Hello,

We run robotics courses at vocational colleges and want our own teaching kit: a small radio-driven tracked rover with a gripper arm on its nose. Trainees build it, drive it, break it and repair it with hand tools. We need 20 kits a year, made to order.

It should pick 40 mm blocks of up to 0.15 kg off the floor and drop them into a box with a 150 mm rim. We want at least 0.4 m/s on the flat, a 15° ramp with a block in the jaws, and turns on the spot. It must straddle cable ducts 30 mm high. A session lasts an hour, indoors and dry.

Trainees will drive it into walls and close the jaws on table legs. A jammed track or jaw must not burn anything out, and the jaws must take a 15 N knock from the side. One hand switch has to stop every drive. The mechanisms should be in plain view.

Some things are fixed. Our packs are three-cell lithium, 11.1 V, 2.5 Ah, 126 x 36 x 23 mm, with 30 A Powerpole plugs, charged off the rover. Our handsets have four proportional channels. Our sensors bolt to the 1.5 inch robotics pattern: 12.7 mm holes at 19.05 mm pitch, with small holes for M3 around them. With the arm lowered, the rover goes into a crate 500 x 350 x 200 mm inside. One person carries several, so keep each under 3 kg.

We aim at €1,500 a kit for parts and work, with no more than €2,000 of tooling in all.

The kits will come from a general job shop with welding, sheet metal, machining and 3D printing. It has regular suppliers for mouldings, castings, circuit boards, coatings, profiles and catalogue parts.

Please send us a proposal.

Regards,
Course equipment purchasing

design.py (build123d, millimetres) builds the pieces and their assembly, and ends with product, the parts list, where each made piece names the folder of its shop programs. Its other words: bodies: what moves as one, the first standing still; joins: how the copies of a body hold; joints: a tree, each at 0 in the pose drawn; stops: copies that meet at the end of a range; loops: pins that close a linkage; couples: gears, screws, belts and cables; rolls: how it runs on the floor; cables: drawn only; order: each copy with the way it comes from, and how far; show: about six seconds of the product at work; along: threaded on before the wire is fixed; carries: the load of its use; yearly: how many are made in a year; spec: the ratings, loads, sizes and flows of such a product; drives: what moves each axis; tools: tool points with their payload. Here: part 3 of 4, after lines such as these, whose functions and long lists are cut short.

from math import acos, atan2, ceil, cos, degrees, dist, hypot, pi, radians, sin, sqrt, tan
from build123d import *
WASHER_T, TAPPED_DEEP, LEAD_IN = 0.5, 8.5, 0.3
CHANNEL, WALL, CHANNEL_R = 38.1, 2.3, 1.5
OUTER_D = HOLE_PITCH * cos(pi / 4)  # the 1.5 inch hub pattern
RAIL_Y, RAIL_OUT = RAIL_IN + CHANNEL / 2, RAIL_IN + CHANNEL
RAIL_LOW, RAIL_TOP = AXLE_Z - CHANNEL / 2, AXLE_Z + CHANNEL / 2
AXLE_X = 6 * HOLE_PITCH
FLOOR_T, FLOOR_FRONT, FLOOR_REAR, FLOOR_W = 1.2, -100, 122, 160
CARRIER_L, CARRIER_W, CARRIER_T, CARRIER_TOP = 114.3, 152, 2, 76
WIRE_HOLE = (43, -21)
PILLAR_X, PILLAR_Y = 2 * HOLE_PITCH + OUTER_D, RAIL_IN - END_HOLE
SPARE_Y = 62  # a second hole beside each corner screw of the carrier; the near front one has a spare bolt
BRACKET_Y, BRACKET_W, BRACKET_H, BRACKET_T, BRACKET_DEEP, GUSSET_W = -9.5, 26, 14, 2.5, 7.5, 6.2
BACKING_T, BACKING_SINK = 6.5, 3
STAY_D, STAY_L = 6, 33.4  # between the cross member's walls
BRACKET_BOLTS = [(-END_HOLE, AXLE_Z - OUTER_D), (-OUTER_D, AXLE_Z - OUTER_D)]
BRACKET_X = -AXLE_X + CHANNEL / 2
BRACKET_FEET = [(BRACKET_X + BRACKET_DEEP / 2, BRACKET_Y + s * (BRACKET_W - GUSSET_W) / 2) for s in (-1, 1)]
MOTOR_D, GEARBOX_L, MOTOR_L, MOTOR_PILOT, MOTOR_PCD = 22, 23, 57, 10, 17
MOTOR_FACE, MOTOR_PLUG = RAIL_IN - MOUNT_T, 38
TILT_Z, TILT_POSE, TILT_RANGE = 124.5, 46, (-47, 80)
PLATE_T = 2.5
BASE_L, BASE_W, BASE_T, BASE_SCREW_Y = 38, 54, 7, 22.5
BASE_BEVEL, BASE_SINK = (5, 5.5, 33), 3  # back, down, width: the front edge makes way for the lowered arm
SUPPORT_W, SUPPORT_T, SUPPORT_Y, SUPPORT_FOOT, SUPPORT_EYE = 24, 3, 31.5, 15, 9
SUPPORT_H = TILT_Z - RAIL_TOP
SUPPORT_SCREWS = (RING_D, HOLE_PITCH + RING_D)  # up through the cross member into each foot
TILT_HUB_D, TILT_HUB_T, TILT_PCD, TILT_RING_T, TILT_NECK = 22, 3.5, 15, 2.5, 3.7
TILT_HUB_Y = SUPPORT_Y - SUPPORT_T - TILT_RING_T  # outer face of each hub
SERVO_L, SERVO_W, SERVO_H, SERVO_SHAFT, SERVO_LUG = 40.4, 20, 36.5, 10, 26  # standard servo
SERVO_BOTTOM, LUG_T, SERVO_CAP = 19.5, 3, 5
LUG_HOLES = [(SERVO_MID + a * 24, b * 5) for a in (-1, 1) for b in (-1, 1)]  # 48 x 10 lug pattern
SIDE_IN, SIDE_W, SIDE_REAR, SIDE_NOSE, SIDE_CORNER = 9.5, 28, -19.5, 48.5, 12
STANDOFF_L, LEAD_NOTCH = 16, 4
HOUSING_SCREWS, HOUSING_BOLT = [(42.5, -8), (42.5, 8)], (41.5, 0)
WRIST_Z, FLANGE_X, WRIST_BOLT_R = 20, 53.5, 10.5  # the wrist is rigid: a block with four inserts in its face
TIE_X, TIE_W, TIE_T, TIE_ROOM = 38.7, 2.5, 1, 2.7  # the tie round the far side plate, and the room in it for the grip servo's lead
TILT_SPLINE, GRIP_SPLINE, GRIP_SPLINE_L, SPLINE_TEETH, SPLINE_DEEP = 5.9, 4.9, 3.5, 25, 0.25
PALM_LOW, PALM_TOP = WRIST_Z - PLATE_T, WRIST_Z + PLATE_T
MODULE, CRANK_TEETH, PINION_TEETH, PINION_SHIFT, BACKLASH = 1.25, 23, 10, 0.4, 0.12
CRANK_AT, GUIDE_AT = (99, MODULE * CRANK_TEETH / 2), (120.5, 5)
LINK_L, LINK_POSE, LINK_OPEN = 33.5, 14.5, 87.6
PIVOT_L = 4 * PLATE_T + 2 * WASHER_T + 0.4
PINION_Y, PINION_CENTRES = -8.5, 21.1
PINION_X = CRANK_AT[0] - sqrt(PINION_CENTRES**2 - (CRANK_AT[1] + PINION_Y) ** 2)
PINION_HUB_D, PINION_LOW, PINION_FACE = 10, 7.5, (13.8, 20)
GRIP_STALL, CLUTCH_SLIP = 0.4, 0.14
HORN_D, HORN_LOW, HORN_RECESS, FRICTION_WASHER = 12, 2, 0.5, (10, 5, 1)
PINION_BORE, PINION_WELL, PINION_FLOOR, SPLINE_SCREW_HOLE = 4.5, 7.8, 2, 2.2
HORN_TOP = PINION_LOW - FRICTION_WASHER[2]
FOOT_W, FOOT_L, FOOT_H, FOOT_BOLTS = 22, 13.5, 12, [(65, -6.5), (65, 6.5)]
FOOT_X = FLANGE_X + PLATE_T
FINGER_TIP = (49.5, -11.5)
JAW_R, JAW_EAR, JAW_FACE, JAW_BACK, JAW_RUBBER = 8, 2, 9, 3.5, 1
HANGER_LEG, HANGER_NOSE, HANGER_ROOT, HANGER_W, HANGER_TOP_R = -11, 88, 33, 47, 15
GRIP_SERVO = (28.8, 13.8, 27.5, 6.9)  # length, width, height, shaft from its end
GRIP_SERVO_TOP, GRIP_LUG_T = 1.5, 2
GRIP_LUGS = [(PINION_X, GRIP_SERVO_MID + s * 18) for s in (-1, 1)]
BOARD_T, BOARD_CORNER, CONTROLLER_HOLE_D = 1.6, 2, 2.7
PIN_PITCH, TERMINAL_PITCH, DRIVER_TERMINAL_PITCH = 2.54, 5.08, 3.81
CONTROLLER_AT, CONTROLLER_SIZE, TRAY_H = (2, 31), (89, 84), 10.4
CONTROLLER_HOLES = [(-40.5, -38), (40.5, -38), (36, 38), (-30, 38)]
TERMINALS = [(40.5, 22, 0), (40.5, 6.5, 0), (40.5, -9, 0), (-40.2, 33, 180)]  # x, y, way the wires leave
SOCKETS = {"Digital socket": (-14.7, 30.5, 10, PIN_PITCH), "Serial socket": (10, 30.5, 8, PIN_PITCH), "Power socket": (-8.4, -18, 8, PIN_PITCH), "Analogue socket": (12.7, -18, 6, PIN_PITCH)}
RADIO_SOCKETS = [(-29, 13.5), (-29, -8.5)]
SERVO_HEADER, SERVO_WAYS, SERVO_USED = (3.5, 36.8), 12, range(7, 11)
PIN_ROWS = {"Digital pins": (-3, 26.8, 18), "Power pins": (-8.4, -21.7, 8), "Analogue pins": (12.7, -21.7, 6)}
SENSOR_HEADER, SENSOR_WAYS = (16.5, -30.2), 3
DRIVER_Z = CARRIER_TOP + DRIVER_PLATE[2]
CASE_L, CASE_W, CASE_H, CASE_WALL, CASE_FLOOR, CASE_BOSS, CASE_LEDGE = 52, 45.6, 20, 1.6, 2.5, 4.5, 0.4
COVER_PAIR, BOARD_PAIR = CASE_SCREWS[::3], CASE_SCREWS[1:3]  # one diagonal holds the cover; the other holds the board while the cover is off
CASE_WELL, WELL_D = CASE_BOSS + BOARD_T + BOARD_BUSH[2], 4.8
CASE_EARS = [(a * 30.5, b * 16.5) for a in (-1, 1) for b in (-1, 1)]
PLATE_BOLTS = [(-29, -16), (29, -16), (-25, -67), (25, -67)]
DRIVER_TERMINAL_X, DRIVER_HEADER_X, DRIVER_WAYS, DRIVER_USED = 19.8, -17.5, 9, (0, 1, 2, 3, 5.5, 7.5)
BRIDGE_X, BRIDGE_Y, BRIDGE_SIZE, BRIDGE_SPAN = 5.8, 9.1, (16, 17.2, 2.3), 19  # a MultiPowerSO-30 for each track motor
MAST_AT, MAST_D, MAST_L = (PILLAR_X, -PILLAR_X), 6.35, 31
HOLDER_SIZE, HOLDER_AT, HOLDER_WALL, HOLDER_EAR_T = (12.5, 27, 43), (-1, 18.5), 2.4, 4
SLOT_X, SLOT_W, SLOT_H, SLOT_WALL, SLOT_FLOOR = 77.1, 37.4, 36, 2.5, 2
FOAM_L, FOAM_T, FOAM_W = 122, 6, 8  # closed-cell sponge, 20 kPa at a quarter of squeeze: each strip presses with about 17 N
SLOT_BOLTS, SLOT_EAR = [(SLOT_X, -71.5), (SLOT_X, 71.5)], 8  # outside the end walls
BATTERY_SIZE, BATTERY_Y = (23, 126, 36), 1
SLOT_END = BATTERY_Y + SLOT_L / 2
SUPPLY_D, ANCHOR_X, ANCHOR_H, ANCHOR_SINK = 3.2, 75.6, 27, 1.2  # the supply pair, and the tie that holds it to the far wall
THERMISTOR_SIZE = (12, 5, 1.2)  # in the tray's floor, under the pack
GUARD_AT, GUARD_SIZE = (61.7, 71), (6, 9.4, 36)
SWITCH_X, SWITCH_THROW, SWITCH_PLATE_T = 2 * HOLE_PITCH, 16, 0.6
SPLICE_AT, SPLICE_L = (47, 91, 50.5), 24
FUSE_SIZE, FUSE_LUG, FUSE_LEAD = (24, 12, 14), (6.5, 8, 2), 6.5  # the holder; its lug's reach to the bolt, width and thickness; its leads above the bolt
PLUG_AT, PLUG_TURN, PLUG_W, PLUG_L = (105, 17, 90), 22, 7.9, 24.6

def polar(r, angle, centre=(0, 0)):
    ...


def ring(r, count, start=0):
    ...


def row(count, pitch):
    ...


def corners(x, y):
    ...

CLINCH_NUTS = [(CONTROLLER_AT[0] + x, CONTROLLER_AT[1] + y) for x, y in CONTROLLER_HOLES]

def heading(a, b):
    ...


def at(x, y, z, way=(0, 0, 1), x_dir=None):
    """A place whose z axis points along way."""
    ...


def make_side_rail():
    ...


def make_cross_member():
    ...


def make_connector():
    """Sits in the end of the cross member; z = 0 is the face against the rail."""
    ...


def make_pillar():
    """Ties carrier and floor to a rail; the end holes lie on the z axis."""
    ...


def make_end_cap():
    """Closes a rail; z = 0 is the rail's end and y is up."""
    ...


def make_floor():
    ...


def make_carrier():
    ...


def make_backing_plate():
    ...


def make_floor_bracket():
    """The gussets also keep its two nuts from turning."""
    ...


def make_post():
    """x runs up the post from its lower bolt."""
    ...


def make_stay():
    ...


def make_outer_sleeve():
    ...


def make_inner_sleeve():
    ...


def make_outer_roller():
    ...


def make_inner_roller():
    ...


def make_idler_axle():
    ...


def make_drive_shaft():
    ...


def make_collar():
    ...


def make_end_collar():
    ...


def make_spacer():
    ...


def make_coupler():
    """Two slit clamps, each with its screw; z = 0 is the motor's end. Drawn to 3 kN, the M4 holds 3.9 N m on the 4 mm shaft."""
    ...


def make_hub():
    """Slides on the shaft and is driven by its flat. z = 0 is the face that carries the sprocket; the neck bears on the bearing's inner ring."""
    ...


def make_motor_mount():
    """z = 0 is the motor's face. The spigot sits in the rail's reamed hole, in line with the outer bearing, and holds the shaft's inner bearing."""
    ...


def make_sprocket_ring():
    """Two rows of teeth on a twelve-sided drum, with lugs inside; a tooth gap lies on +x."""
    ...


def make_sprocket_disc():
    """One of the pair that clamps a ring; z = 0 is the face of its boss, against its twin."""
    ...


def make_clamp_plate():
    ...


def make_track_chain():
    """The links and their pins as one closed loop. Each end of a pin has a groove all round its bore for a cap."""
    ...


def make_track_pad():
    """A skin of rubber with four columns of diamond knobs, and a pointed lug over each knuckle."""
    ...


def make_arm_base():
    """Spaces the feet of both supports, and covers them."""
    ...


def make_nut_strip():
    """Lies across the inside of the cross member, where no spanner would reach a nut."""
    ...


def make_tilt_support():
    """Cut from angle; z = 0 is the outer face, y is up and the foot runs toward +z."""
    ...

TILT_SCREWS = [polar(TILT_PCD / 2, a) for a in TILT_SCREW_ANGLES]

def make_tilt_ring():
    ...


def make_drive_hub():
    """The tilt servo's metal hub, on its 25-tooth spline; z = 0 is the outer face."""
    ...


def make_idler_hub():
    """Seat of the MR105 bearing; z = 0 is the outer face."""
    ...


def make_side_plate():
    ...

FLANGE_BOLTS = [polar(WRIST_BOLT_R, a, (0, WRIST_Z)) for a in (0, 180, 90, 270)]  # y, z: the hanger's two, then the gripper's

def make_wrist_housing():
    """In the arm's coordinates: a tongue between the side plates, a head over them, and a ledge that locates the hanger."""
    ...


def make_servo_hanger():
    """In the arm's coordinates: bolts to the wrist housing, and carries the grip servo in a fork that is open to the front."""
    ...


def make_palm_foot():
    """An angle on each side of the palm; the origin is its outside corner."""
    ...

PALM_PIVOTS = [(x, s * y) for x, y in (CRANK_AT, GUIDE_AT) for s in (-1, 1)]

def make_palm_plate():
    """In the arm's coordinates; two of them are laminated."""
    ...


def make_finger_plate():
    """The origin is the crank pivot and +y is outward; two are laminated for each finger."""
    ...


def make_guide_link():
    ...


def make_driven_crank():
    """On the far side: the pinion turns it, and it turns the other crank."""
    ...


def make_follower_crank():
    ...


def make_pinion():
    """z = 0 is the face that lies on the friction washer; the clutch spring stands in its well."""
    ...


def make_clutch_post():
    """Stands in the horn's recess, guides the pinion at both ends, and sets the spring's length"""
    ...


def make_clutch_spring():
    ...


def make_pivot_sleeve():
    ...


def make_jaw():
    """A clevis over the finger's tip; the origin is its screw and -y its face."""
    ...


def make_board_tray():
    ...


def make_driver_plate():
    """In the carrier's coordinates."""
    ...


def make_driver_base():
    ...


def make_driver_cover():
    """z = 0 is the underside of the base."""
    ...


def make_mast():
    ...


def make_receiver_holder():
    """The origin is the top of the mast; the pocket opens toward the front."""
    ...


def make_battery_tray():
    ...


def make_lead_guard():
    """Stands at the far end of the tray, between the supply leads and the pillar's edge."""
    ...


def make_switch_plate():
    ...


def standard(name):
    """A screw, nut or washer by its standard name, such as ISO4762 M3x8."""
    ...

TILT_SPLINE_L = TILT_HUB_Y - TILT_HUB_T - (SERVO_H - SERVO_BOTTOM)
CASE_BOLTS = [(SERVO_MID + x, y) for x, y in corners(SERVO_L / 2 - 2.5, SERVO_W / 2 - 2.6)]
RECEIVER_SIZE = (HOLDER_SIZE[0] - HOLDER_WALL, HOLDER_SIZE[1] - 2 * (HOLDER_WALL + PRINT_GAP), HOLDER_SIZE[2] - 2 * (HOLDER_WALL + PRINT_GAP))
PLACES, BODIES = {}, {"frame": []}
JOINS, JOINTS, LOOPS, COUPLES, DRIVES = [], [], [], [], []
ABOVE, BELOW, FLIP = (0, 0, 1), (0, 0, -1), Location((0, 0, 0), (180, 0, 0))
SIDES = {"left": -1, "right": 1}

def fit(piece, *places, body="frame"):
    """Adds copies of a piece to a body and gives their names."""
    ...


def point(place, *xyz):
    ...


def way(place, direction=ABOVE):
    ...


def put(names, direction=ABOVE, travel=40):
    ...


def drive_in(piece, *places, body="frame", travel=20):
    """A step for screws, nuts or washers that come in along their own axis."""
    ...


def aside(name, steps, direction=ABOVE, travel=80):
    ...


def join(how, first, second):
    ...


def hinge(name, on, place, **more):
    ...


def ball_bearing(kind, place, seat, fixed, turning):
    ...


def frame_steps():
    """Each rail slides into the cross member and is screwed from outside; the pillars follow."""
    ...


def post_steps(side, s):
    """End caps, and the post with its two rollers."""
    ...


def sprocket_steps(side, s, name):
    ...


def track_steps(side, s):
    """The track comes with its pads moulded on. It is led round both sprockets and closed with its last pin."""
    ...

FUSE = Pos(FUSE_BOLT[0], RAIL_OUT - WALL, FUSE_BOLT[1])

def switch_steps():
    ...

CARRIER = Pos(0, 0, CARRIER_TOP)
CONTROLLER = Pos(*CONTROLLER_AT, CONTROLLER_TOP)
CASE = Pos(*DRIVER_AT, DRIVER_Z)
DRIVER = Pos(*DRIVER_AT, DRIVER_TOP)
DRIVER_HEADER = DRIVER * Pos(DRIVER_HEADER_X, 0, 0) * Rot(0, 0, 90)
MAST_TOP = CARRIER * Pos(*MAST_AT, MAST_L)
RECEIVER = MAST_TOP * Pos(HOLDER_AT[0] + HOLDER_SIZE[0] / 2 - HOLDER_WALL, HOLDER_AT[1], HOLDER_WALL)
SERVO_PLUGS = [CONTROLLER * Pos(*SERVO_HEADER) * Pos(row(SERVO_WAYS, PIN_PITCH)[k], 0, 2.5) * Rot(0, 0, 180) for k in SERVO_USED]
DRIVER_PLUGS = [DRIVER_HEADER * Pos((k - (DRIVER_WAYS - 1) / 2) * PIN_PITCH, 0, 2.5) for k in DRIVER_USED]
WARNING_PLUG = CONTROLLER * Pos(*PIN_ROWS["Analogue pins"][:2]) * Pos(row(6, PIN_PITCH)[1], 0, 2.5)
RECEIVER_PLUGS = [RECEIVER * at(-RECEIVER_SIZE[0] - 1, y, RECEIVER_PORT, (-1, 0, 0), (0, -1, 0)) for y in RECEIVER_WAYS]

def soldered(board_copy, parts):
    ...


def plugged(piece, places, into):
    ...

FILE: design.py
def carrier_steps():
    """Both boards and the receiver go on the carrier at the bench."""
    under = lambda x, y: at(x, y, CARRIER_TOP - CARRIER_T, BELOW)
    carrier, nuts, bush = fit("Carrier", CARRIER * Pos(0, 0, -CARRIER_T)), fit("Clinch nut", *[under(*p) for p in CLINCH_NUTS]), fit("Snap bush", CARRIER * Pos(*WIRE_HOLE))
    join("press", nuts, carrier)
    join("snap", bush, carrier)
    steps = [put(carrier), put(nuts, BELOW, 10), put(bush), drive_in("Board tray", CARRIER * Pos(*CONTROLLER_AT))]
    spare = (-PILLAR_X, -SPARE_Y)
    steps += [drive_in("Washer", CARRIER * Pos(*spare)), drive_in("Frame screw", CARRIER * Pos(*spare, WASHER_T)), drive_in("Lock nut", under(*spare))]
    controller = fit("Controller board", CONTROLLER * Pos(0, 0, -BOARD_T))
    parts = [("Screw terminal", Pos(x, y) * Rot(0, 0, turn)) for x, y, turn in TERMINALS] + [("Radio socket", Pos(*p)) for p in RADIO_SOCKETS]
    parts += [(name, Pos(*v[:2])) for name, v in {**SOCKETS, **PIN_ROWS, "Sensor header": SENSOR_HEADER, "Servo header": SERVO_HEADER}.items()]
    steps += aside("controller", [put(controller), *soldered(controller, [(name, CONTROLLER * place) for name, place in parts])])
    steps.append(drive_in("Board screw", *[CONTROLLER * Pos(*p) for p in CONTROLLER_HOLES]))

    steps += [drive_in("Driver plate", CARRIER), drive_in("Plate bolt", *[Pos(*p, DRIVER_Z) for p in PLATE_BOLTS]), drive_in("Lock nut", *[under(*p) for p in PLATE_BOLTS])]
    steps += [drive_in("Driver base", CASE), drive_in("Ear screw", *[CASE * Pos(*p, CASE_FLOOR) for p in CASE_EARS])]
    driver = fit("Driver board", DRIVER * Pos(0, 0, -BOARD_T))
    parts = [("Bridge chip", DRIVER * Pos(BRIDGE_X, s * BRIDGE_Y)) for s in SIDES.values()]
    parts += [("Driver terminal", DRIVER * Pos(DRIVER_TERMINAL_X, 0)), ("Driver header", DRIVER_HEADER)]
    steps += aside("driver", [put(driver), *soldered(driver, parts)])
    steps += [drive_in("Board bush", *[DRIVER * Pos(*p) for p in BOARD_PAIR]), drive_in("Driver screw", *[CASE * Pos(*p, CASE_WELL) for p in BOARD_PAIR])]

    steps += [drive_in("Mast", CARRIER * Pos(*MAST_AT)), drive_in("Frame screw", under(*MAST_AT))]
    holder, receiver = fit("Receiver holder", MAST_TOP), fit("Receiver", RECEIVER)
    join("glue", receiver, holder)  # on foam tape
    ear = MAST_TOP * Pos(0, 0, HOLDER_EAR_T)
    return steps + [put(holder), drive_in("Washer", ear), drive_in("Holder screw", ear * Pos(0, 0, WASHER_T)), put(receiver, (-1, 0, 0))]


def wiring_steps():
    """With the carrier on the frame, the six supply and motor wires are clamped in the open driver. Its cover and all plugs follow."""
    steps = [drive_in("Driver cover", CASE, travel=30), drive_in("Cover screw", *[CASE * Pos(*p, CASE_WELL) for p in COVER_PAIR], travel=30)]
    steps += plugged("Servo plug", SERVO_PLUGS, "Servo header-1") + plugged("Servo plug", RECEIVER_PLUGS, "Receiver-1")
    steps += plugged("Signal plug", [WARNING_PLUG], "Analogue pins-1")
    return steps + plugged("Servo plug", DRIVER_PLUGS[:4], "Driver header-1") + plugged("Encoder plug", DRIVER_PLUGS[4:], "Driver header-1")


THERMISTOR_AT = (SLOT_X, WIRE_HOLE[1], RAIL_LOW + SLOT_FLOOR - THERMISTOR_SIZE[2])

def floor_steps():
    front, tray = BRACKET_X - CHANNEL - BACKING_T, fit("Battery tray", Pos(SLOT_X, 0, RAIL_LOW))
    under = lambda x, y: at(x, y, RAIL_LOW - FLOOR_T, BELOW)
    steps = [
        put(fit("Floor bracket", Pos(BRACKET_X, BRACKET_Y, RAIL_LOW))), put(fit("Backing plate", Pos(front, BRACKET_Y, RAIL_LOW))),
        put(fit("Stay", *[at(-AXLE_X - STAY_L / 2, y, z, (1, 0, 0)) for y, z in BRACKET_BOLTS]), BELOW),
        drive_in("Long bolt", *[at(front + BACKING_SINK, y, z, (-1, 0, 0)) for y, z in BRACKET_BOLTS], travel=55),
        drive_in("Lock nut", *[at(BRACKET_X + BRACKET_T, y, z, (1, 0, 0), ABOVE) for y, z in BRACKET_BOLTS], travel=10)]
    floor = [put(fit("Floor", Pos(0, 0, RAIL_LOW - FLOOR_T))), put(tray)]
    floor += [drive_in("Button screw", *[Pos(*p, RAIL_LOW + SLOT_FLOOR) for p in SLOT_BOLTS]), drive_in("Lock nut", *[under(*p) for p in SLOT_BOLTS])]
    sensor, ribbon = fit("Thermistor", Pos(*THERMISTOR_AT)), fit("Lift ribbon", Pos(SLOT_X, 0, RAIL_LOW))
    join("glue", sensor + ribbon, tray)
    floor += [put(sensor), put(ribbon), put(fit("Lead guard", Pos(*GUARD_AT, RAIL_LOW))), drive_in("Tapping screw", under(*GUARD_AT))]
    for s in (-1, 1):
        foam = fit("Foam strip", at(SLOT_X + s * (SLOT_W / 2 - SLOT_WALL), 0, RAIL_LOW + SLOT_H - FOAM_W / 2, (-s, 0, 0)))
        join("glue", foam, tray)
        floor.append(put(foam))
    steps += aside("floor", floor, BELOW, 50)
    steps += [drive_in("Frame screw", *[under(*p) for p in corners(PILLAR_X, PILLAR_Y)]), drive_in("Tapping screw", *[under(*p) for p in BRACKET_FEET])]
    anchor = fit("Anchor tie", Pos(ANCHOR_X, SLOT_END, RAIL_LOW + ANCHOR_H))
    join("tie", anchor, tray)
    return steps + [{"put": anchor, "in_place": "tied"}]


ARM = at(-AXLE_X, 0, TILT_Z, (sin(radians(TILT_POSE)), 0, cos(radians(TILT_POSE))), (-cos(radians(TILT_POSE)), 0, sin(radians(TILT_POSE))))
SUPPORTS = {s: at(-AXLE_X, s * SUPPORT_Y, RAIL_TOP, (0, -s, 0), (s, 0, 0)) for s in SIDES.values()}
EYES = {s: place * Pos(0, SUPPORT_H) for s, place in SUPPORTS.items()}
AHEAD, ARM_UP = way(ARM, (1, 0, 0)), way(ARM)


def arm_base_steps():
    top = Pos(-AXLE_X, 0, RAIL_TOP + BASE_T)
    under = lambda x, y, more=0: at(x - AXLE_X, y, RAIL_TOP - WALL - more, BELOW)
    return [
        put(fit("Tilt support", *SUPPORTS.values())), drive_in("Washer", *[under(*p) for p in corners(*SUPPORT_SCREWS)], travel=45),
        drive_in("Support screw", *[under(*p, WASHER_T) for p in corners(*SUPPORT_SCREWS)], travel=45),
        put(fit("Arm base", Pos(-AXLE_X, 0, RAIL_TOP)), travel=70), drive_in("Button screw", *[top * Pos(0, s * BASE_SCREW_Y) for s in (-1, 1)]),
        drive_in("Nut strip", under(0, -OUTER_D), under(0, OUTER_D), travel=45), drive_in("Base bolt", *[top * Pos(OUTER_D, s * OUTER_D) for s in (-1, 1)]),
        drive_in("Sunk base bolt", *[top * Pos(-OUTER_D, s * OUTER_D, -BASE_SINK) for s in (-1, 1)])]


def tilt_link_steps():
    """The tilt servo between its side plates, with the wrist housing and both hubs."""
    face = lambda s, x, y, z: ARM * at(x, s * y, z, (0, s, 0))
    outer, hub = SIDE_IN + PLATE_T, Pos(0, 0, SUPPORT_Y - TILT_HUB_Y)
    top = face(-1, 0, SERVO_H - SERVO_BOTTOM, 0)
    servo, output = fit("Tilt servo", top, body="tilt"), fit("Tilt servo output", EYES[1] * Pos(0, 0, SUPPORT_Y - SERVO_H + SERVO_BOTTOM) * FLIP)
    steps = [put(servo + output), drive_in("Case screw", *[top * at(x, y, 1 - SERVO_H, BELOW) for x, y in CASE_BOLTS], body="tilt")]
    steps += [drive_in("Side plate", face(-1, 0, SIDE_IN, 0), body="tilt"), drive_in("Standoff", *[face(1, x, SIDE_IN - STANDOFF_L, z) for x, z in LUG_HOLES], body="tilt")]
    steps.append(drive_in("Lug screw", *[face(-1, x, outer, z) for x, z in LUG_HOLES], body="tilt"))

    housing, inserts = fit("Wrist housing", ARM, body="tilt"), fit("Insert", *[ARM * at(FLANGE_X, y, z, (1, 0, 0)) for y, z in FLANGE_BOLTS], body="tilt")
    join("press", inserts, housing)  # set with heat, flush, so that the bolts clamp metal to metal
    steps += aside("wrist housing", [put(housing), put(inserts, AHEAD, 10)], AHEAD, 40)
    steps += [drive_in("Side plate", face(1, 0, SIDE_IN, 0), body="tilt"), drive_in("Lug screw", *[face(1, x, outer, z) for x, z in LUG_HOLES], body="tilt")]
    steps += [drive_in("Tapping screw", *[face(s, x, outer, z) for x, z in HOUSING_SCREWS], body="tilt") for s in (-1, 1)]
    x, z = HOUSING_BOLT
    steps += [drive_in("Housing bolt", face(-1, x, outer, z), body="tilt", travel=35), drive_in("Lock nut", face(1, x, outer, z), body="tilt")]

    steps += [put(fit("Drive hub", EYES[1] * hub), (0, 1, 0)), drive_in("Spline screw", EYES[1] * hub * FLIP)]
    idler = fit("Idler hub", EYES[-1] * hub)
    steps += [put(idler, (0, -1, 0)), ball_bearing("Tilt bearing", EYES[-1] * hub, idler, "frame", "tilt")]
    steps += [put(fit("Tilt ring", eye * Pos(0, 0, SUPPORT_T)), (0, s, 0)) for s, eye in EYES.items()]
    join("press", ["Tilt bearing inner ring-1"], servo)  # a push fit on the servo's stub; its balls keep it against the shoulder
    hinge("tilt", "frame", at(-AXLE_X, 0, TILT_Z, (0, 1, 0)), range=[a - TILT_POSE for a in TILT_RANGE])
    DRIVES.append({"joint": "tilt", "by": servo + output, "rated": 0.65, "peak": 1.3, "speed": 300})
    return steps


def laminate(piece, place, pivots, body):
    """Two plates, held together by their pressed pivot sleeves, with a thrust washer on each face."""
    plates = fit(piece, place * Pos(0, 0, -PLATE_T), place, body=body)
    sleeves = fit("Pivot sleeve", *[ARM * Pos(*p, WRIST_Z - PIVOT_L / 2) for p in pivots], body=body)
    join("press", sleeves, plates)
    washers = [drive_in("Thrust washer", *[ARM * at(*p, WRIST_Z + s * PLATE_T, (0, 0, s)) for p in pivots], body=body) for s in (-1, 1)]
    return [put(plates[:1]), put(plates[1:], way(place)), put(sleeves, ARM_UP, 20), *washers]


def pivot_bolts(pivots, body):
    end = lambda p, s, more: ARM * at(*p, WRIST_Z + s * (PIVOT_L / 2 + more), (0, 0, s))
    steps = [drive_in("Washer", *[end(p, s, 0) for p in pivots], body=body) for s in (-1, 1)]
    return steps + [drive_in("Pivot screw", *[end(p, -1, WASHER_T) for p in pivots], body=body), drive_in("Lock nut", *[end(p, 1, WASHER_T) for p in pivots], body=body)]


LINK_SHUT = degrees(atan2(SHUT_Y := JAW_FACE + JAW_RUBBER - FINGER_TIP[1] - CRANK_AT[1], sqrt(LINK_L**2 - SHUT_Y**2)))
GRIP_RANGE = [round((a - LINK_POSE) * CRANK_TEETH / PINION_TEETH, 1) for a in (LINK_SHUT, LINK_OPEN)]


def gripper_steps():
    steps = laminate("Palm plate", ARM * Pos(0, 0, WRIST_Z), PALM_PIVOTS, "tilt")
    lower, upper, bolts = PALM_LOW - WASHER_T - PLATE_T, PALM_TOP + WASHER_T, pivot_bolts(PALM_PIVOTS, "tilt")
    for side, s, crank_piece in (("right", -1, "Driven crank"), ("left", 1, "Follower crank")):
        roots = [(x, s * y) for x, y in (CRANK_AT, GUIDE_AT)]
        ends = [polar(LINK_L, s * LINK_POSE, p) for p in roots]
        finger, lever = side + " finger", side + " crank"
        tip = ARM * Pos(ends[0][0] + FINGER_TIP[0], ends[0][1] + s * FINGER_TIP[1], WRIST_Z) * Rot(0, 0, 90 - 90 * s)
        jaw, rubber = fit("Jaw", tip, body=finger), fit("Jaw rubber", tip * at(0, -JAW_FACE, 0, (0, -1, 0)), body=finger)
        join("glue", rubber, jaw)
        steps += aside(finger, [
            *laminate("Finger plate", ARM * at(*ends[0], WRIST_Z, (0, 0, s)), ends, finger), put(jaw, way(tip, (0, -1, 0))),
            drive_in("Jaw screw", tip * Pos(0, 0, PLATE_T + JAW_EAR), body=finger), drive_in("Jaw nut", tip * FLIP * Pos(0, 0, PLATE_T + JAW_EAR), body=finger),
            put(rubber, way(tip, (0, -1, 0)))], way(ARM, (0, s, 0)))
        for piece, body, k, z in ((crank_piece, lever, 0, lower), ("Guide link", side + " lower guide", 1, lower), ("Guide link", side + " upper guide", 1, upper), ("Guide link", side + " outer guide", 0, upper)):
            root = ARM * Pos(*roots[k], z) * Rot(0, 0, s * LINK_POSE)
            steps.append(put(fit(piece, root, body=body), way(ARM, ABOVE if z == upper else BELOW), 15))
            hinge(body, "tilt", root)
            if body == lever:
                hinge(finger, lever, root * Pos(LINK_L, 0))
            else:
                LOOPS.append({"between": [body, finger], "at": point(root, LINK_L, 0, 0), "axis": ARM_UP})
        bolts += pivot_bolts(ends, finger)
    steps += bolts
    steps += [drive_in("Palm foot", ARM * at(FOOT_X, 0, WRIST_Z + s * PLATE_T, (0, 0, s)), body="tilt") for s in (-1, 1)]
    steps.append(drive_in("Foot bolt", *[ARM * at(*p, PALM_LOW - PLATE_T, BELOW) for p in FOOT_BOLTS], body="tilt", travel=25))
    steps.append(drive_in("Lock nut", *[ARM * Pos(*p, PALM_TOP + PLATE_T) * Rot(0, 0, 30) for p in FOOT_BOLTS], body="tilt"))
    return steps


def hand_steps():
    """Hanger and gripper are bolted to the block. The servo slides into the fork, its clutch goes in through the palm's eye,
    and its lug bolts are tightened last, with the pinion in mesh."""
    ahead = lambda x, bolt: ARM * at(x, *bolt, (1, 0, 0), ABOVE)
    steps = [put(fit("Servo hanger", ARM, body="tilt"), AHEAD), drive_in("Hanger bolt", *[ahead(FOOT_X, p) for p in FLANGE_BOLTS[:2]], body="tilt")]
    steps += aside("gripper", gripper_steps(), AHEAD, 60)
    steps += [drive_in(piece, ahead(FOOT_X + PLATE_T, p), body="tilt", travel=12) for piece, p in zip(("Flange bolt", "Flange screw"), FLANGE_BOLTS[2:])]

    step, toward = 360 / CRANK_TEETH, heading((CRANK_AT[0], -CRANK_AT[1]), (PINION_X, PINION_Y))
    lead = round((toward - 90) / step) * step - (toward - 90)  # from the line of centres to the crank's nearest tooth
    shaft = ARM * Pos(PINION_X, PINION_Y) * Rot(0, 0, toward + 180 - lead * CRANK_TEETH / PINION_TEETH + 180 / PINION_TEETH)
    servo = fit("Grip servo", ARM * at(PINION_X, PINION_Y, GRIP_SERVO_TOP, x_dir=(0, 1, 0)), body="tilt")
    output = fit("Grip servo output", shaft * Pos(0, 0, GRIP_SERVO_TOP), body="grip")
    steps += aside("grip servo", [put(servo + output), drive_in("Grip horn", shaft * Pos(0, 0, HORN_LOW), body="grip")], AHEAD, 30)
    clutch = {"Friction washer": HORN_TOP, "Pinion": PINION_LOW, "Clutch spring": PINION_LOW + PINION_FLOOR, "Clutch post": HORN_TOP - HORN_RECESS, "Pinion screw": PINION_FACE[1]}
    steps += [drive_in(piece, shaft * Pos(0, 0, z), body="grip", travel=30) for piece, z in clutch.items()]
    steps.append(drive_in("Hub bolt", *[ARM * at(*p, HANGER_LEG - PLATE_T, BELOW) for p in GRIP_LUGS], body="tilt"))
    steps.append(drive_in("Rim nut", *[ARM * Pos(*p, HANGER_LEG + GRIP_LUG_T) for p in GRIP_LUGS], body="tilt", travel=10))
    hinge("grip", "tilt", shaft, range=GRIP_RANGE)
    DRIVES.append({"joint": "grip", "by": servo + output, "rated": CLUTCH_SLIP, "peak": CLUTCH_SLIP, "speed": 400})
    COUPLES.append({"follows": "right crank", "drive": "grip", "ratio": -PINION_TEETH / CRANK_TEETH, "between": ["Driven crank-1", "Pinion-1"]})
    COUPLES.append({"follows": "left crank", "drive": "right crank", "ratio": -1, "between": ["Follower crank-1", "Driven crank-1"]})
    return steps


POLES = Pos(*PLUG_AT) * Rot(0, 0, PLUG_TURN)
BALANCE_PLUG = at(110.5, -47.5, 80, (0.15, 1, 0), (-1, 0.15, 0))


def battery_steps():
    pack = fit("Battery", Pos(SLOT_X, BATTERY_Y, RAIL_LOW + SLOT_FLOOR))
    join("rests", pack, ["Battery tray-1"])  # between the foam strips and the end walls
    steps = [put(pack), put(fit("Balance plug", BALANCE_PLUG))]
    poles = [name for piece, s in (("Black pole", -1), ("Red pole", 1)) for name in fit(piece, *[POLES * Pos(s * PLUG_W / 2, 0) * Rot(0, 0, a) for a in (0, 180)])]
    return steps + [put([name]) for name in poles + fit("Pole clip", POLES * Pos(PLUG_W / 2 - 1, 0, PLUG_W / 2))]


def build_order():
    steps = frame_steps()
    for side, s in SIDES.items():
        steps += post_steps(side, s)
    steps += switch_steps() + aside("carrier", carrier_steps())
    steps += [drive_in("Frame screw", *[CARRIER * Pos(*p) for p in corners(PILLAR_X, PILLAR_Y)]), *arm_base_steps(), *floor_steps()]
    steps += aside("arm", tilt_link_steps() + hand_steps())
    for eye in EYES.values():
        steps.append(drive_in("Hub bolt", *[eye * Pos(*p) * FLIP for p in TILT_SCREWS]))
    for side, s in SIDES.items():
        steps += sprocket_steps(side, s, "idler") + sprocket_steps(side, s, "drive") + track_steps(side, s)
    return steps + wiring_steps() + battery_steps()


ORDER = build_order()

# ---- Cables
CABLES = []
RED_WIRE, BLACK_WIRE, WHITE_WIRE = "#e03424 plastic", "#141414 plastic", "#e6e6e6 plastic"
YELLOW_WIRE, ORANGE_WIRE, BROWN_WIRE = "#f2d410 plastic", "#f0a030 plastic", "#4a2a1c plastic"
RADIO_LEAD, SERVO_LEAD = (YELLOW_WIRE, RED_WIRE, BLACK_WIRE), (ORANGE_WIRE, RED_WIRE, BROWN_WIRE)


def cable(d, colours, points, bodies=(), twist=0, spread=ABOVE, start=None, end=None):
    """Strands side by side along a smooth way, or twisted with that lay. bodies: what carries the first points.
    start, end: the three-way plugs that it runs between, with its first strand in the signal way and its last in the ground way."""
    points = [*(into(start, 9)[::-1] if start else []), *points, *(into(end, 10) if end else [])]
    path = Edge.make_spline([Vector(p) for p in points])
    marks = [path.param_at_point(p) for p in points]
    count = round(path.length / twist * 5) if twist else 0
    spots = [k / count for k in range(count - 2)] + [1] if twist else marks
    strands, sides = [[] for _ in colours], [Vector(spread)]
    for ahead in map(path.tangent_at, spots):
        sides.append((sides[-1] - ahead * sides[-1].dot(ahead)).normalized())
    roll = sides[-1].get_signed_angle(Vector(way(end, (0, 1, 0))), Vector(way(end, BELOW))) if end else 0  # turns the lead to lie as its plug does
    for t, side in zip(spots, sides[1:]):
        here, ahead = path.position_at(t), path.tangent_at(t)
        side = side.rotate(Axis((0, 0, 0), ahead), roll * min(t / spots[-2], 1))
        nearest = min(range(len(marks)), key=lambda k: abs(marks[k] - t))
        for k, strand in enumerate(strands):
            off, along = side * row(len(colours), d)[::-1][k], ahead
            if twist:
                off = (side * 0.6 * d).rotate(Axis((0, 0, 0), ahead), 360 * ((t - spots[-2]) * path.length / twist + k / len(colours)) - 60)
                along = (ahead + ahead.cross(off) * (2 * pi / twist)).normalized()
            strand.append([bodies[nearest] if nearest < len(bodies) else "frame", [round(v, 2) for v in here + off], [round(v, 3) for v in along]])
    for k, strand in enumerate(strands):
        for place, index, heads in ((start, 0, ABOVE), (end, -1, BELOW)):
            if place:
                strand[index] = ["frame", point(place, 0, PIN_PITCH * (1 - 2 * k / (len(colours) - 1)), 14), way(place, heads)]
    CABLES.extend({"d": d, "finish": colour, "through": strand} for colour, strand in zip(colours, strands))


def heavy_wire(d, colour, points):
    """One wire in straight runs, bent at each corner to a little over three diameters."""
    points, r = [Vector(p) for p in points], 3.3 * d
    runs = [(b - a).normalized() for a, b in zip(points, points[1:])]
    spots = [(points[0], runs[0])]
    for corner, a, b in zip(points[1:], runs, runs[1:]):
        turn, axis = a.get_angle(b), Axis((0, 0, 0), a.cross(b))
        spoke, steps = a.cross(axis.direction) * r, ceil(turn / 30)
        centre = corner - a * r * tan(radians(turn / 2)) - spoke
        spots += [(centre + spoke.rotate(axis, turn * k / steps), a.rotate(axis, turn * k / steps)) for k in range(steps + 1)]
    spots.append((points[-1], runs[-1]))
    CABLES.append({"d": d, "finish": colour, "through": [["frame", [round(v, 2) for v in here], [round(v, 3) for v in ahead]] for here, ahead in spots]})


def on_arm(*points):
    return [point(ARM, *p) for p in points]


def into(plug_place, lead=7, y=0):
    """The last two points of a lead that enters a plug."""
    return [point(plug_place, 0, y, 14 + lead), point(plug_place, 0, y, 14)]


def pole(s, end, lead=8):
    return [point(POLES, s * PLUG_W / 2, end * (PLUG_L + k), 0) for k in (lead, -5)]


def to_driver(k):
    """The last two points of a wire to the driver's terminal k, counted from the left."""
    return [point(DRIVER, DRIVER_TERMINAL_X + x, row(6, DRIVER_TERMINAL_PITCH)[k], 3.5) for x in (12, 0.8)]


def riser(angle):
    """Two points of a wire that comes up through the carrier's bush, at its place in the bundle."""
    return [(*polar(3.9, angle, WIRE_HOLE), z) for z in (CARRIER_TOP - 5, CARRIER_TOP + 1.5)]


def to_controller(k):
    x, y, _ = TERMINALS[3]
    return [point(CONTROLLER, x - reach, y + row(2, TERMINAL_PITCH)[k], 3.5) for reach in (12, 0.8)]


PACK_END, LUG_Z = BATTERY_Y - BATTERY_SIZE[1] / 2, RAIL_TOP - WALL - 23
cable(3.6, [RED_WIRE], [(78, PACK_END, 62), (79, -70, 70), (86, -72, 84), (102, -67, 88), (114, -52, 90), (123, -30, 90), *pole(1, -1)], spread=(1, 0, 0))
cable(3.6, [BLACK_WIRE], [(71, PACK_END, 65), (71.5, -67.5, 73), (78, -67.5, 84), (90, -63, 88), (105, -51, 90), (116, -30, 90), *pole(-1, -1)], spread=(1, 0, 0))
for k, colour in zip(row(4, 1), (BLACK_WIRE, WHITE_WIRE, WHITE_WIRE, RED_WIRE)):  # the pack's balance lead, for its charger
    cable(1.4, [colour], [(83 + 1.5 * k, PACK_END, 72), (86 + 1.5 * k, -68, 76 + k), (93, -72 - k, 80 + k), (102 - k, -64 + k, 81), *[point(BALANCE_PLUG, 2.5 * k, 0, z) for z in (-5, 3)]])

# The supply pair is tied to the tray just ahead of its bush, so no slack goes into the rail. There the red wire turns forward, away from the coupler,
# into the fuse, and goes on to the toggle's front lug. Both switched wires leave the rear lug
DROP_Y, SUPPLY_TIE = SLOT_END + SUPPLY_D / 2, (82, 63, 93.3)
FUSE_OUT, FUSE_IN = (Vector(point(FUSE, FUSE_LUG[0] + x, -FUSE_SIZE[1] / 2, FUSE_LEAD)) for x in (0, FUSE_SIZE[0]))
SPLICE_IN, SPLICE_OUT = (Vector(SPLICE_AT) + (s * (SPLICE_L / 2 - 4), 0, 0) for s in (1, -1))
heavy_wire(SUPPLY_D, RED_WIRE, [pole(1, 1)[1], pole(1, 1, 19)[0], (72.8, DROP_Y + 0.3, 99), (78.5, DROP_Y, 59.5), (78.5, 83, 57.5), FUSE_IN + (21, 0, 0), FUSE_IN])
heavy_wire(SUPPLY_D, RED_WIRE, [FUSE_OUT, FUSE_OUT - (9, 0, 0), (SWITCH_X - 8.6, RAIL_Y + 1.5, LUG_Z + 2)])
heavy_wire(SUPPLY_D, BLACK_WIRE, [pole(-1, 1)[1], (90.5, 55, 90.5), (69.6, DROP_Y, 98), (75.2, DROP_Y, 60.3), (75.2, 91, 55.5), SPLICE_IN + (7, 0, 0), SPLICE_IN])
SWITCHED_RUN = [(SWITCH_X + 8.6, RAIL_Y - 2, LUG_Z + 2), (37, 89, 57), (27, 86.7, 58.7), (21.2, 80, 61.9), (20.8, 73, 63), (23.5, 55, 63), (33, 10, 58), (40.5, -14, 57), (42.7, -23.3, 63)]
cable(2.6, [RED_WIRE], [*SWITCHED_RUN, *riser(270), (43.2, -28, 85), (39.5, -36, 89), *to_driver(3)])
cable(2.6, [BLACK_WIRE], [SPLICE_OUT, SPLICE_OUT - (6, 0, 0), (25, 88, 53.5), (21.3, 81.5, 57.8), (21, 73, 59.3), (24, 55, 59), (37, 10, 57), (42, -8, 58), (43, -15, 63), *riser(90), (44, -20, 87), (45, -30, 91.5), (41, -40, 90.5), *to_driver(2)])
cable(2.2, [RED_WIRE], [(SWITCH_X + 8.6, RAIL_Y + 1, LUG_Z + 4), (36, 90.5, 59), (24, 89, 59.5), (17.6, 82, 62), (17.3, 74, 63), (11, 64, 65), (-10, 58, 65), (-40, 57, 64), (-56, 58, 68), (-62, 59, 80), (-59, 61, 89), *to_controller(0)])
cable(2.2, [BLACK_WIRE], [SPLICE_OUT + (0, 1, 1), SPLICE_OUT + (-6, 1.5, 1), (23, 90.5, 54), (17.8, 83, 57.8), (17.3, 74, 59.3), (11, 62, 61), (-10, 56, 61), (-38, 60, 62), (-55, 61, 65), (-63, 62, 78), (-60, 65, 89), *to_controller(1)])

MOTOR_RUNS = {  # red, black and encoder lead of each side: place in the bundle, and the way above the carrier
    -1: [(0, [(48.3, -24.5, 84), (48.5, -37, 86.5), (42.5, -47.8, 88.8), *to_driver(0)]), (315, [(46.5, -27, 83), (46, -37, 86), (40, -44.8, 88.8), *to_driver(1)]), (45, [(44, -15.5, 89), (33, -12, 97)])],
    1: [(180, [(38.6, -24, 85), (35.5, -29.3, 89), *to_driver(5)]), (225, [(40.4, -26.5, 84), (37.5, -32.8, 88.6), *to_driver(4)]), (135, [(38.5, -16.5, 88), (29, -14, 97)])],
}
for s, encoder in ((-1, DRIVER_PLUGS[4]), (1, DRIVER_PLUGS[5])):
    for k, (colour, d) in enumerate(((RED_WIRE, 1.9), (BLACK_WIRE, 1.9), (WHITE_WIRE, 2.2))):
        step, (angle, above) = 2.2 * (k - 1), MOTOR_RUNS[s][k]
        x, y, _ = riser(angle)[0]
        points = [(AXLE_X + step, s * (MOTOR_FACE - MOTOR_PLUG + 4), 48), (112 + step, s * 46, 47), (104.5 + step, s * 58, 49), (100 + step, s * 68, 56.5), (95.3 + step, s * 77, 60.9), (91.5 + step, s * 86, 55)]
        points += [(81, s * (94 + step), 47), (55, s * (95 + step), 45), (15, s * (95 + step), 47), (2 - step, s * 88, 56), (-step, s * 77, 61), (-step, s * 70, 61)]
        points += [(6 - step, -58, 59), (26, -40 - step, 55), (x - 2, y - 4, 61)] if s < 0 else [(3 - step, 54, 56), (14 - step, 20, 54), (28 - step, -8, 54), (x - 2, y + 2, 61)]
        points += riser(angle) + above
        cable(d, [colour], points if k < 2 else points[:8])
    # the encoder's lead is sleeved from the rail on
    cable(d + 0.2, [BLACK_WIRE], [*points[7:], (14, -11 + s, 100), (0, -13 + s, 105), (-11, -20 + 2 * s, 110), *into(encoder)])

SENSOR_END = Vector(THERMISTOR_AT) + (-THERMISTOR_SIZE[0] / 2, 0, THERMISTOR_SIZE[2] / 2)
SENSOR_RUN = [(48, -21, 48), (*WIRE_HOLE, 62), (*WIRE_HOLE, 78), (41, -19, 89), (30, -16, 98), (14, -18, 102), (2, -25, 108), (-8, -31, 115), (-14.5, -37.5, 117)]
cable(1.1, [BLACK_WIRE] * 2, [SENSOR_END, SENSOR_END - (7, 0, 0), SENSOR_END - (14, 0, -0.3), *SENSOR_RUN], spread=(0, 1, 0), end=DRIVER_PLUGS[3])
# The pack warning, from the signal way of the driver's third plug (PACK_LOW) to the controller's A1.
# It is high to warn, and A1 is pulled up, so a lost wire warns too
WARNING_LOOP = [(*polar(5, 60 * k - 80, (-10, -19)), 101.5 + 0.4 * k) for k in range(7)]
WARNING_RUN = [(-20, -39.5, 115), (-20.5, -32, 110), (-17, -26, 103.5), *WARNING_LOOP, (-2, -20.5, 105), (3, -13, 108), (7.5, -3, 112), (10.3, 4, 115.5)]
cable(1.3, [BLACK_WIRE], [*into(DRIVER_PLUGS[2], 8, PIN_PITCH)[::-1], *WARNING_RUN, *into(WARNING_PLUG)], spread=(1, 0, 0))

TIES = {"arm": (-20, 57, 121), "middle": (1, -11, 124), "driver": (-23, -26, 118), "slack": (-49, 5, 100)}
for k in range(2):
    step = 3 * k - 1.5
    cable(1.6, RADIO_LEAD, [(9 + step, -25, 121), (1 + step, -11, 124), (-5 + step, 9, 126), (-13 + 1.4 * step, 32, 125), (-20 + step / 2, 56 - step / 3, 120.6), (-13, 63 - step, 120), (2, 66 - step, 120.5)], start=RECEIVER_PLUGS[k], end=SERVO_PLUGS[k])
    cable(1.6, RADIO_LEAD, [(-3, -22 + 2 * step, 117), (-16, -21 + step, 118), (-23 - step, -27, 118), (-23.5 - step, -36, 119), (-20 - step / 3, -45 + 2 * k, 119.5 - k)], start=RECEIVER_PLUGS[2 + k], end=DRIVER_PLUGS[k])

# The tilt servo's spare length is folded back and tied
TILT_FOLD = [(-60, -8, 101), (-49.5, 6, 101.5), (-43, 22, 103), (-40, 32, 103), (-36, 28, 100), (-41, 14, 98.5), (-48, 3.5, 99), (-53, -8, 97), (-57, -16, 96), (-59, -9, 96.5), (-50.5, 5.5, 98.5), (-46, 24, 104)]
cable(1.6, RADIO_LEAD, [*on_arm((-SERVO_SHAFT, 16, 0), (-18, 17, -3)), (-95, -22, 105), (-86, -23, 101), (-71, -17, 100), *TILT_FOLD, (-40, 42, 111), (-30, 53, 118), (-20, 59, 122), (-6, 68, 123), (8, 69, 121)], ["tilt"] * 2, twist=16, end=SERVO_PLUGS[2])
GRIP_RUN = [(PINION_X, PINION_Y - GRIP_SERVO[3], -22), (77, -23, -21), (68, -27, -13), (57, -21, 3), (47, -15, 11.5), (TIE_X, -13.4, 12.2), (33, -16.5, 7), (32.5, -16.5, -6), (26, -12, -16.5), (8, -4, -17.5), (-12, 0, -17)]
TO_BOARD = [(-85, -5, 104), (-72, 2, 103), (-59, 9, 104), (-49, 28, 110), (-39, 45, 117), (-26, 52, 121), (-20.8, 57.4, 122.4), (-5, 64, 126), (10, 67, 123)]
cable(1.1, SERVO_LEAD, [*on_arm(*GRIP_RUN), *TO_BOARD], ["tilt"] * len(GRIP_RUN), end=SERVO_PLUGS[3])
cable(1.1, ["#8a8a8a plastic"], [point(RECEIVER, -6, -8, RECEIVER_SIZE[2]), (49, -41, 156), (53, -38, 170), (59, -32, 178), (70, -30, 176)], spread=(0, 1, 0))  # aerial

ORDER.append(put(fit("Cable tie", at(*TIES["arm"], (0.5, 0.85, 0), (0, 0, 1)), at(*TIES["middle"], (-0.4, 0.9, 0), (0, 0, 1)), at(*TIES["driver"], (0.5, 0.85, 0), (0, 0, 1)), at(*TIES["slack"], (0.5, 0.85, 0), (0, 0, 1)))))
ORDER.append(put(fit("Supply tie", at(*SUPPLY_TIE, (-0.82, 0.57, 0), (0, 0, 1)))))
ORDER.append({"put": fit("Arm tie", ARM, body="tilt"), "in_place": "tied"})

# ---- What each piece is made of
BLUE, BLUE_PRINT, BLACK, WHITE = "#0b57d0 paint", "#1769d8 plastic", "#19191b plastic", "#ece8e2 plastic"
BRIGHT, RED_CLEAR = "aluminium", "#a50f28 plastic"
BAR, SHEET, PROFILE, STAINLESS = "aluminium 6061-T6", "aluminium 5052-H32", "aluminium 6063-T6", "stainless steel 303"
MADE = {
    (PROFILE, BLUE): ["Side rail", "Cross member"],
    (PROFILE, BRIGHT): ["Tilt support"],
    (BAR, BRIGHT): ["Connector", "Pillar", "Hub", "Motor mount", "Idler hub", "Mast", "Stay"],
    ("aluminium 7075-T6", BRIGHT): ["Coupler"],
    (BAR, "#0b4fc0 anodised aluminium"): ["Post"],
    (SHEET, "#0b4fc0 anodised aluminium"): ["Tilt ring"],
    (SHEET, BRIGHT): ["Floor", "Carrier", "Side plate", "Servo hanger", "Palm foot", "Palm plate", "Finger plate", "Guide link", "Driven crank", "Follower crank", "Switch plate", "Nut strip"],
    (SHEET, BLUE): ["Driver plate"],
    (STAINLESS, "stainless steel"): ["Idler axle", "Drive shaft", "Collar", "End collar", "Spacer", "Outer sleeve", "Inner sleeve", "Clutch post"],
    ("spring steel", "steel"): ["Clutch spring"],
    ("brass C360", "brass"): ["Pivot sleeve"],
    ("phosphor bronze", "#5e4636 bronze"): ["Pinion"],
    ("acetal (POM)", "#9a9a9c plastic"): ["Outer roller", "Inner roller"],
    ("PETG", BLUE_PRINT): ["End cap", "Arm base", "Board tray", "Battery tray", "Receiver holder"],
    ("PETG", WHITE): ["Floor bracket", "Backing plate", "Lead guard"],
    ("PA12", WHITE): ["Wrist housing"],
    ("PA12", BLACK): ["Sprocket ring", "Jaw"],
    ("ABS", BLACK): ["Sprocket disc", "Clamp plate"],
    ("resin", RED_CLEAR): ["Driver base", "Driver cover"],
    ("rubber", "#55524e rubber"): ["Jaw rubber"],
    ("foam", "#1d1d1d foam"): ["Foam strip"],
    ("FR4", "black"): ["Controller board"],
    ("FR4", "green"): ["Driver board"],
}
# Every nut but the clinch nuts and the toggle's has a nylon collar. Screws that go into tapped metal, and all set screws, have a nylon locking patch
FASTENERS = {
    "Frame screw": "ISO4762 M3x8", "Frame bolt": "ISO4762 M3x18", "Holder screw": "ISO4762 M3x10", "Ear screw": "ISO4762 M3x6", "Support screw": "ISO4762 M3x6",
    "Hub screw": "ISO4762 M3x20", "Long bolt": "ISO4762 M3x50", "Rim screw": "ISO4762 M2.5x16", "Motor screw": "ISO4762 M2x6",
    "Pinch screw M3": "ISO4762 M3x10", "Pinch screw M4": "ISO4762 M4x10", "Flange screw": "ISO4762 M3x10",
    "Button screw": "ISO7380 M3x8", "Mount screw": "ISO7380 M3x8", "Plate bolt": "ISO7380 M3x12", "Post bolt": "ISO7380 M3x14", "Fuse bolt": "ISO7380 M3x10",
    "Base bolt": "ISO7380 M3x14", "Sunk base bolt": "ISO7380 M3x12", "Flange bolt": "ISO4017 M3x10", "Hanger bolt": "ISO4017 M3x8",
    "Lug screw": "ISO7045 M3x10", "Spline screw": "ISO7045 M3x8", "Foot bolt": "ISO7045 M3x16",
    "Pivot screw": "ISO7045 M3x18", "Housing bolt": "ISO7045 M3x30", "Hub bolt": "ISO7045 M2.5x10", "Board screw": "ISO7045 M2.5x16",
    "Case screw": "ISO7045 M2x6", "Cover screw": "ISO7045 M2x12", "Driver screw": "ISO7045 M2x12", "Jaw screw": "ISO7045 M2x12", "Pinion screw": "ISO7045 M2x20",
    "Collar screw": "ISO4026 M3x3", "Set screw": "ISO4026 M3x4", "End cap screw": "TAPPING 2.9x9.5", "Tapping screw": "TAPPING 2.9x9.5",
    "Jaw nut": "ISO10511 M2", "Rim nut": "ISO10511 M2.5", "Lock nut": "ISO10511 M3", "Clinch nut": "CLINCH M2.5", "Insert": "INSERT M3x4", "Washer": "ISO7089 M3",
}
BLACKENED = [
    "Hub screw", "Rim screw", "Button screw", "Plate bolt", "Post bolt", "Base bolt", "Sunk base bolt", "End cap screw", "Jaw screw", "Jaw nut",
    "Collar screw", "Set screw", "Pinch screw M3", "Pinch screw M4", "Pinion screw"]


def thread(d, pitch, start, end, male=False):
    return {"male": male, "d": d, "pitch": pitch, "from": list(start), "to": list(end)}


def unit(name, finish, material, grams, *threads):
    return {"bought": name, "finish": finish, "material": material, "grams": grams, **({"threads": list(threads)} if threads else {})}


GEARMOTOR = "DC gear motor 22 mm 12 V 100:1 100 rpm, 0.3 A free, 5 A stall, with Hall encoder and plug"
TILT_SERVO = "standard servo 40 x 20 with rear idler stub, metal gears, 6 V 1.3 N m 1.5 A"
TRACK = "modular track chain, 2 inch, 29 links, with rubber pads, hollow pins and push rivets"
PACK = "lithium polymer pack 3S 11.1 V 2500 mAh 25 C with balance lead"
MEDIUM_SERVO = "medium servo 29 x 14, metal gears, 6 V 0.4 N m 0.8 A"
TOGGLE, POWERPOLE = "toggle switch on-off 20 A with 12 mm bush", "Powerpole 30 A plug pair with clip"
GREEN, RED, HEADER_BLUE, STEEL = "#7fb86a plastic", "#d8262c plastic", "#2b7de0 plastic", "steel"
BOUGHT = {
    "Track chain": unit(TRACK, "#77787a plastic", "PP", 124),
    "Track pad": unit(TRACK, "#262626 rubber", "TPE", 3.6),
    "Pin cap": unit(TRACK, BLACK, "PA6", 0.06),

    "Gearbox": unit(GEARMOTOR, "chrome", STEEL, 44, *[thread(2, 0.4, (x, y, 0), (x, y, -4)) for x, y in ring(MOTOR_PCD / 2, 4)]),
    "Motor can": unit(GEARMOTOR, BLACK, STEEL, 46),
    "Motor shaft": unit(GEARMOTOR, STEEL, STEEL, 3),
    "Motor plug": unit(GEARMOTOR, WHITE, "PA6", 1),
    "Tilt servo": unit(TILT_SERVO, BLACK, "ABS", 52, *[thread(2, 0.4, (x, y, 1 - SERVO_H), (x, y, 8 - SERVO_H)) for x, y in CASE_BOLTS]),
    "Tilt servo output": unit(TILT_SERVO, "brass", "brass", 3, thread(3, 0.5, (0, 0, TILT_SPLINE_L), (0, 0, TILT_SPLINE_L - 7))),
    "Drive hub": unit("aluminium servo hub, 25 teeth 5.9, M2.5 on a 15 circle", BRIGHT, "aluminium", 3.7, *[thread(2.5, 0.45, (x, y, 0), (x, y, TILT_HUB_T)) for x, y in ring(TILT_PCD / 2, 4)]),
    "Grip servo": unit(MEDIUM_SERVO, BLACK, "ABS", 19),
    "Grip servo output": unit(MEDIUM_SERVO, "brass", "brass", 1, thread(2, 0.4, (0, 0, GRIP_SPLINE_L), (0, 0, GRIP_SPLINE_L - 7))),
    "Grip horn": unit("aluminium disc horn 12, 25 teeth 4.9", BRIGHT, "aluminium", 1.2),
    "Friction washer": unit("hard fibre friction washer 5 x 10 x 1", "#6b3a26 plastic", "phenolic laminate", 0.1),
    "Axle bearing outer ring": unit("flanged ball bearing FR188ZZ", STEEL, STEEL, 1.7),
    "Axle bearing inner ring": unit("flanged ball bearing FR188ZZ", STEEL, STEEL, 0.7),
    "Tilt bearing outer ring": unit("ball bearing MR105 5 x 10 x 3", STEEL, STEEL, 0.7),
    "Tilt bearing inner ring": unit("ball bearing MR105 5 x 10 x 3", STEEL, STEEL, 0.3),
    "Motor bearing outer ring": unit("ball bearing MR104 4 x 10 x 4", STEEL, STEEL, 1),
    "Motor bearing inner ring": unit("ball bearing MR104 4 x 10 x 4", STEEL, STEEL, 0.4),
    "Standoff": unit("hexagon standoff M3 x 16, tapped through", "brass", "brass", 1.7, thread(3, 0.5, (0, 0, 0), (0, 0, STANDOFF_L))),
    "Snap bush": unit("nylon snap bush for a 12.7 hole", BLACK, "PA6", 0.2),
    "Board bush": unit("nylon spacer 2.2 x 4 x 3", BLACK, "PA6", 0.03),
    "Thrust washer": unit("nylon shim washer 4.3 x 8 x 0.5", WHITE, "PA6", 0.02),
    "Battery": unit(PACK, "#23207a plastic", "PVC", 190),
    "Balance plug": unit("balance plug JST-XH, four ways", WHITE, "PA6", 0.4),
    "Thermistor": unit("flat NTC thermistor 10 k with twin lead", "#c98a2b plastic", "PET", 0.2),
    "Lift ribbon": unit("polyester ribbon 15 wide, 110 long", "#23207a fabric", "fabric", 0.4),
    "Switch body": unit(TOGGLE, "chrome", "bakelite", 16, thread(12, 1, (0, 0, 0), (0, 0, 11), True)),
    "Switch lever": unit(TOGGLE, "chrome", "brass", 3),
    "Switch nut": unit("panel nut M12 x 1", "chrome", "brass", 1.6, thread(12, 1, (0, 0, 0), (0, 0, 2.4))),
    "Fuse holder": unit("in-line holder with mounting lug and mini blade fuse 10 A", BLACK, "PA6", 6),
    "Splice": unit("insulated crimp butt splice 1.5 to 2.5 mm2", HEADER_BLUE, "PVC", 1),
    "Black pole": unit(POWERPOLE, BLACK, "PC", 2.5),
    "Red pole": unit(POWERPOLE, RED, "PC", 2.5),
    "Pole clip": unit(POWERPOLE, RED, "PC", 0.5),
    "Cable tie": unit("cable tie 2.5 x 100, cut short", YELLOW_WIRE, "PA6", 0.1),
    "Arm tie": unit("cable tie 2.5 x 100, cut short", YELLOW_WIRE, "PA6", 0.2),
    "Supply tie": unit("cable tie 2.5 x 100, cut short", BLACK, "PA6", 0.1),
    "Anchor tie": unit("cable tie 2.5 x 100, cut short", BLACK, "PA6", 0.1),
    "Receiver": unit("radio receiver 2.4 GHz 6 channels 5 V with failsafe", BLACK, "ABS", 9),
    "Servo plug": unit("three-way servo plug 2.54", BLACK, "PA6", 0.4),
    "Signal plug": unit("one-way crimp plug 2.54", BLACK, "PA6", 0.15),
    "Encoder plug": unit("six-way crimp plug 2.54", BLACK, "PA6", 0.7),
    "Screw terminal": unit("screw terminal 2-pole 5.08, 16 A", GREEN, "PA6", 1.8),
    "Bridge chip": unit("H-bridge VNH5019A-E, 30 A, with current sense and thermal shutdown", BLACK, "bakelite", 2),
    "Driver terminal": unit("screw terminal 6-pole 3.81, 13 A", GREEN, "PA6", 3.5),
    "Digital socket": unit("pin socket 1 x 10, 2.54", GREEN, "PA6", 0.8),
    "Serial socket": unit("pin socket 1 x 8, 2.54", GREEN, "PA6", 0.6),
    "Power socket": unit("pin socket 1 x 8, 2.54, red", RED, "PA6", 0.6),
    "Analogue socket": unit("pin socket 1 x 6, 2.54", HEADER_BLUE, "PA6", 0.5),
    "Radio socket": unit("pin socket 1 x 10, 2.0", BLACK, "PA6", 0.3),
    "Digital pins": unit("pin header 1 x 18, 2.54", GREEN, "PA6", 1),
    "Power pins": unit("pin header 1 x 8, 2.54", RED, "PA6", 0.5),
    "Analogue pins": unit("pin header 1 x 6, 2.54", HEADER_BLUE, "PA6", 0.4),
    "Sensor header": unit("pin header 3 x 3, 2.54", HEADER_BLUE, "PA6", 0.5),
    "Servo header": unit("pin header 3 x 12, 2.54", RED, "PA6", 2),
    "Driver header": unit("pin header 3 x 9, 2.54", BLACK, "PA6", 1.5),
}
PIECES = {
    **{name: {"folder": name.lower().replace(" ", "_"), "material": material, "finish": finish} for (material, finish), names in MADE.items() for name in names},
    **{name: {"bought": size, "finish": "brass" if name == "Insert" else "blackened steel" if name in BLACKENED else "zinc steel"} for name, size in FASTENERS.items()},
    **BOUGHT,
}


def laid(piece, shape=None):
    """Every copy of a piece at its place."""
    shape = shape or standard(FASTENERS[piece])
    return [place * shape for place in PLACES[piece]]


if __name__ == "__main__":
    assembly = Compound(children=[
        *laid("Side rail", make_side_rail()),  # Side rail
        *laid("Cross member", make_cross_member()),  # Cross member
        *laid("Tilt support", make_tilt_support()),  # Tilt support
        *laid("Connector", make_connector()),  # Connector
        *laid("Pillar", make_pillar()),  # Pillar
        *laid("Hub", make_hub()),  # Hub
        *laid("Motor mount", make_motor_mount()),  # Motor mount
        *laid("Coupler", make_coupler()),  # Coupler
        *laid("Drive hub", make_drive_hub()),  # Drive hub
        *laid("Idler hub", make_idler_hub()),  # Idler hub
        *laid("Mast", make_mast()),  # Mast
        *laid("Stay", make_stay()),  # Stay
        *laid("Post", make_post()),  # Post
        *laid("Tilt ring", make_tilt_ring()),  # Tilt ring
        *laid("Floor", make_floor()),  # Floor
        *laid("Carrier", make_carrier()),  # Carrier
        *laid("Side plate", make_side_plate()),  # Side plate
        *laid("Servo hanger", make_servo_hanger()),  # Servo hanger
        *laid("Palm foot", make_palm_foot()),  # Palm foot
        *laid("Palm plate", make_palm_plate()),  # Palm plate
        *laid("Finger plate", make_finger_plate()),  # Finger plate
        *laid("Guide link", make_guide_link()),  # Guide link
        *laid("Driven crank", make_driven_crank()),  # Driven crank
        *laid("Follower crank", make_follower_crank()),  # Follower crank
        *laid("Switch plate", make_switch_plate()),  # Switch plate
        *laid("Nut strip", make_nut_strip()),  # Nut strip
        *laid("Driver plate", make_driver_plate()),  # Driver plate
        *laid("Idler axle", make_idler_axle()),  # Idler axle
        *laid("Drive shaft", make_drive_shaft()),  # Drive shaft
        *laid("Collar", make_collar()),  # Collar
        *laid("End collar", make_end_collar()),  # End collar
        *laid("Spacer", make_spacer()),  # Spacer
        *laid("Outer sleeve", make_outer_sleeve()),  # Outer sleeve
        *laid("Inner sleeve", make_inner_sleeve()),  # Inner sleeve
        *laid("Clutch post", make_clutch_post()),  # Clutch post
        *laid("Clutch spring", make_clutch_spring()),  # Clutch spring
        *laid("Pivot sleeve", make_pivot_sleeve()),  # Pivot sleeve
        *laid("Pinion", make_pinion()),  # Pinion
        *laid("Outer roller", make_outer_roller()),  # Outer roller
        *laid("Inner roller", make_inner_roller()),  # Inner roller
        *laid("End cap", make_end_cap()),  # End cap
        *laid("Arm base", make_arm_base()),  # Arm base
        *laid("Board tray", make_board_tray()),  # Board tray
        *laid("Battery tray", make_battery_tray()),  # Battery tray
        *laid("Receiver holder", make_receiver_holder()),  # Receiver holder
        *laid("Floor bracket", make_floor_bracket()),  # Floor bracket
        *laid("Backing plate", make_backing_plate()),  # Backing plate
        *laid("Lead guard", make_lead_guard()),  # Lead guard
        *laid("Wrist housing", make_wrist_housing()),  # Wrist housing
        *laid("Sprocket ring", make_sprocket_ring()),  # Sprocket ring
        *laid("Jaw", make_jaw()),  # Jaw
        *laid("Sprocket disc", make_sprocket_disc()),  # Sprocket disc
        *laid("Clamp plate", make_clamp_plate()),  # Clamp plate
        *laid("Driver base", make_driver_base()),  # Driver base
        *laid("Driver cover", make_driver_cover()),  # Driver cover
        *laid("Track chain", make_track_chain()),  # Track chain
        *laid("Track pad", make_track_pad()),  # Track pad
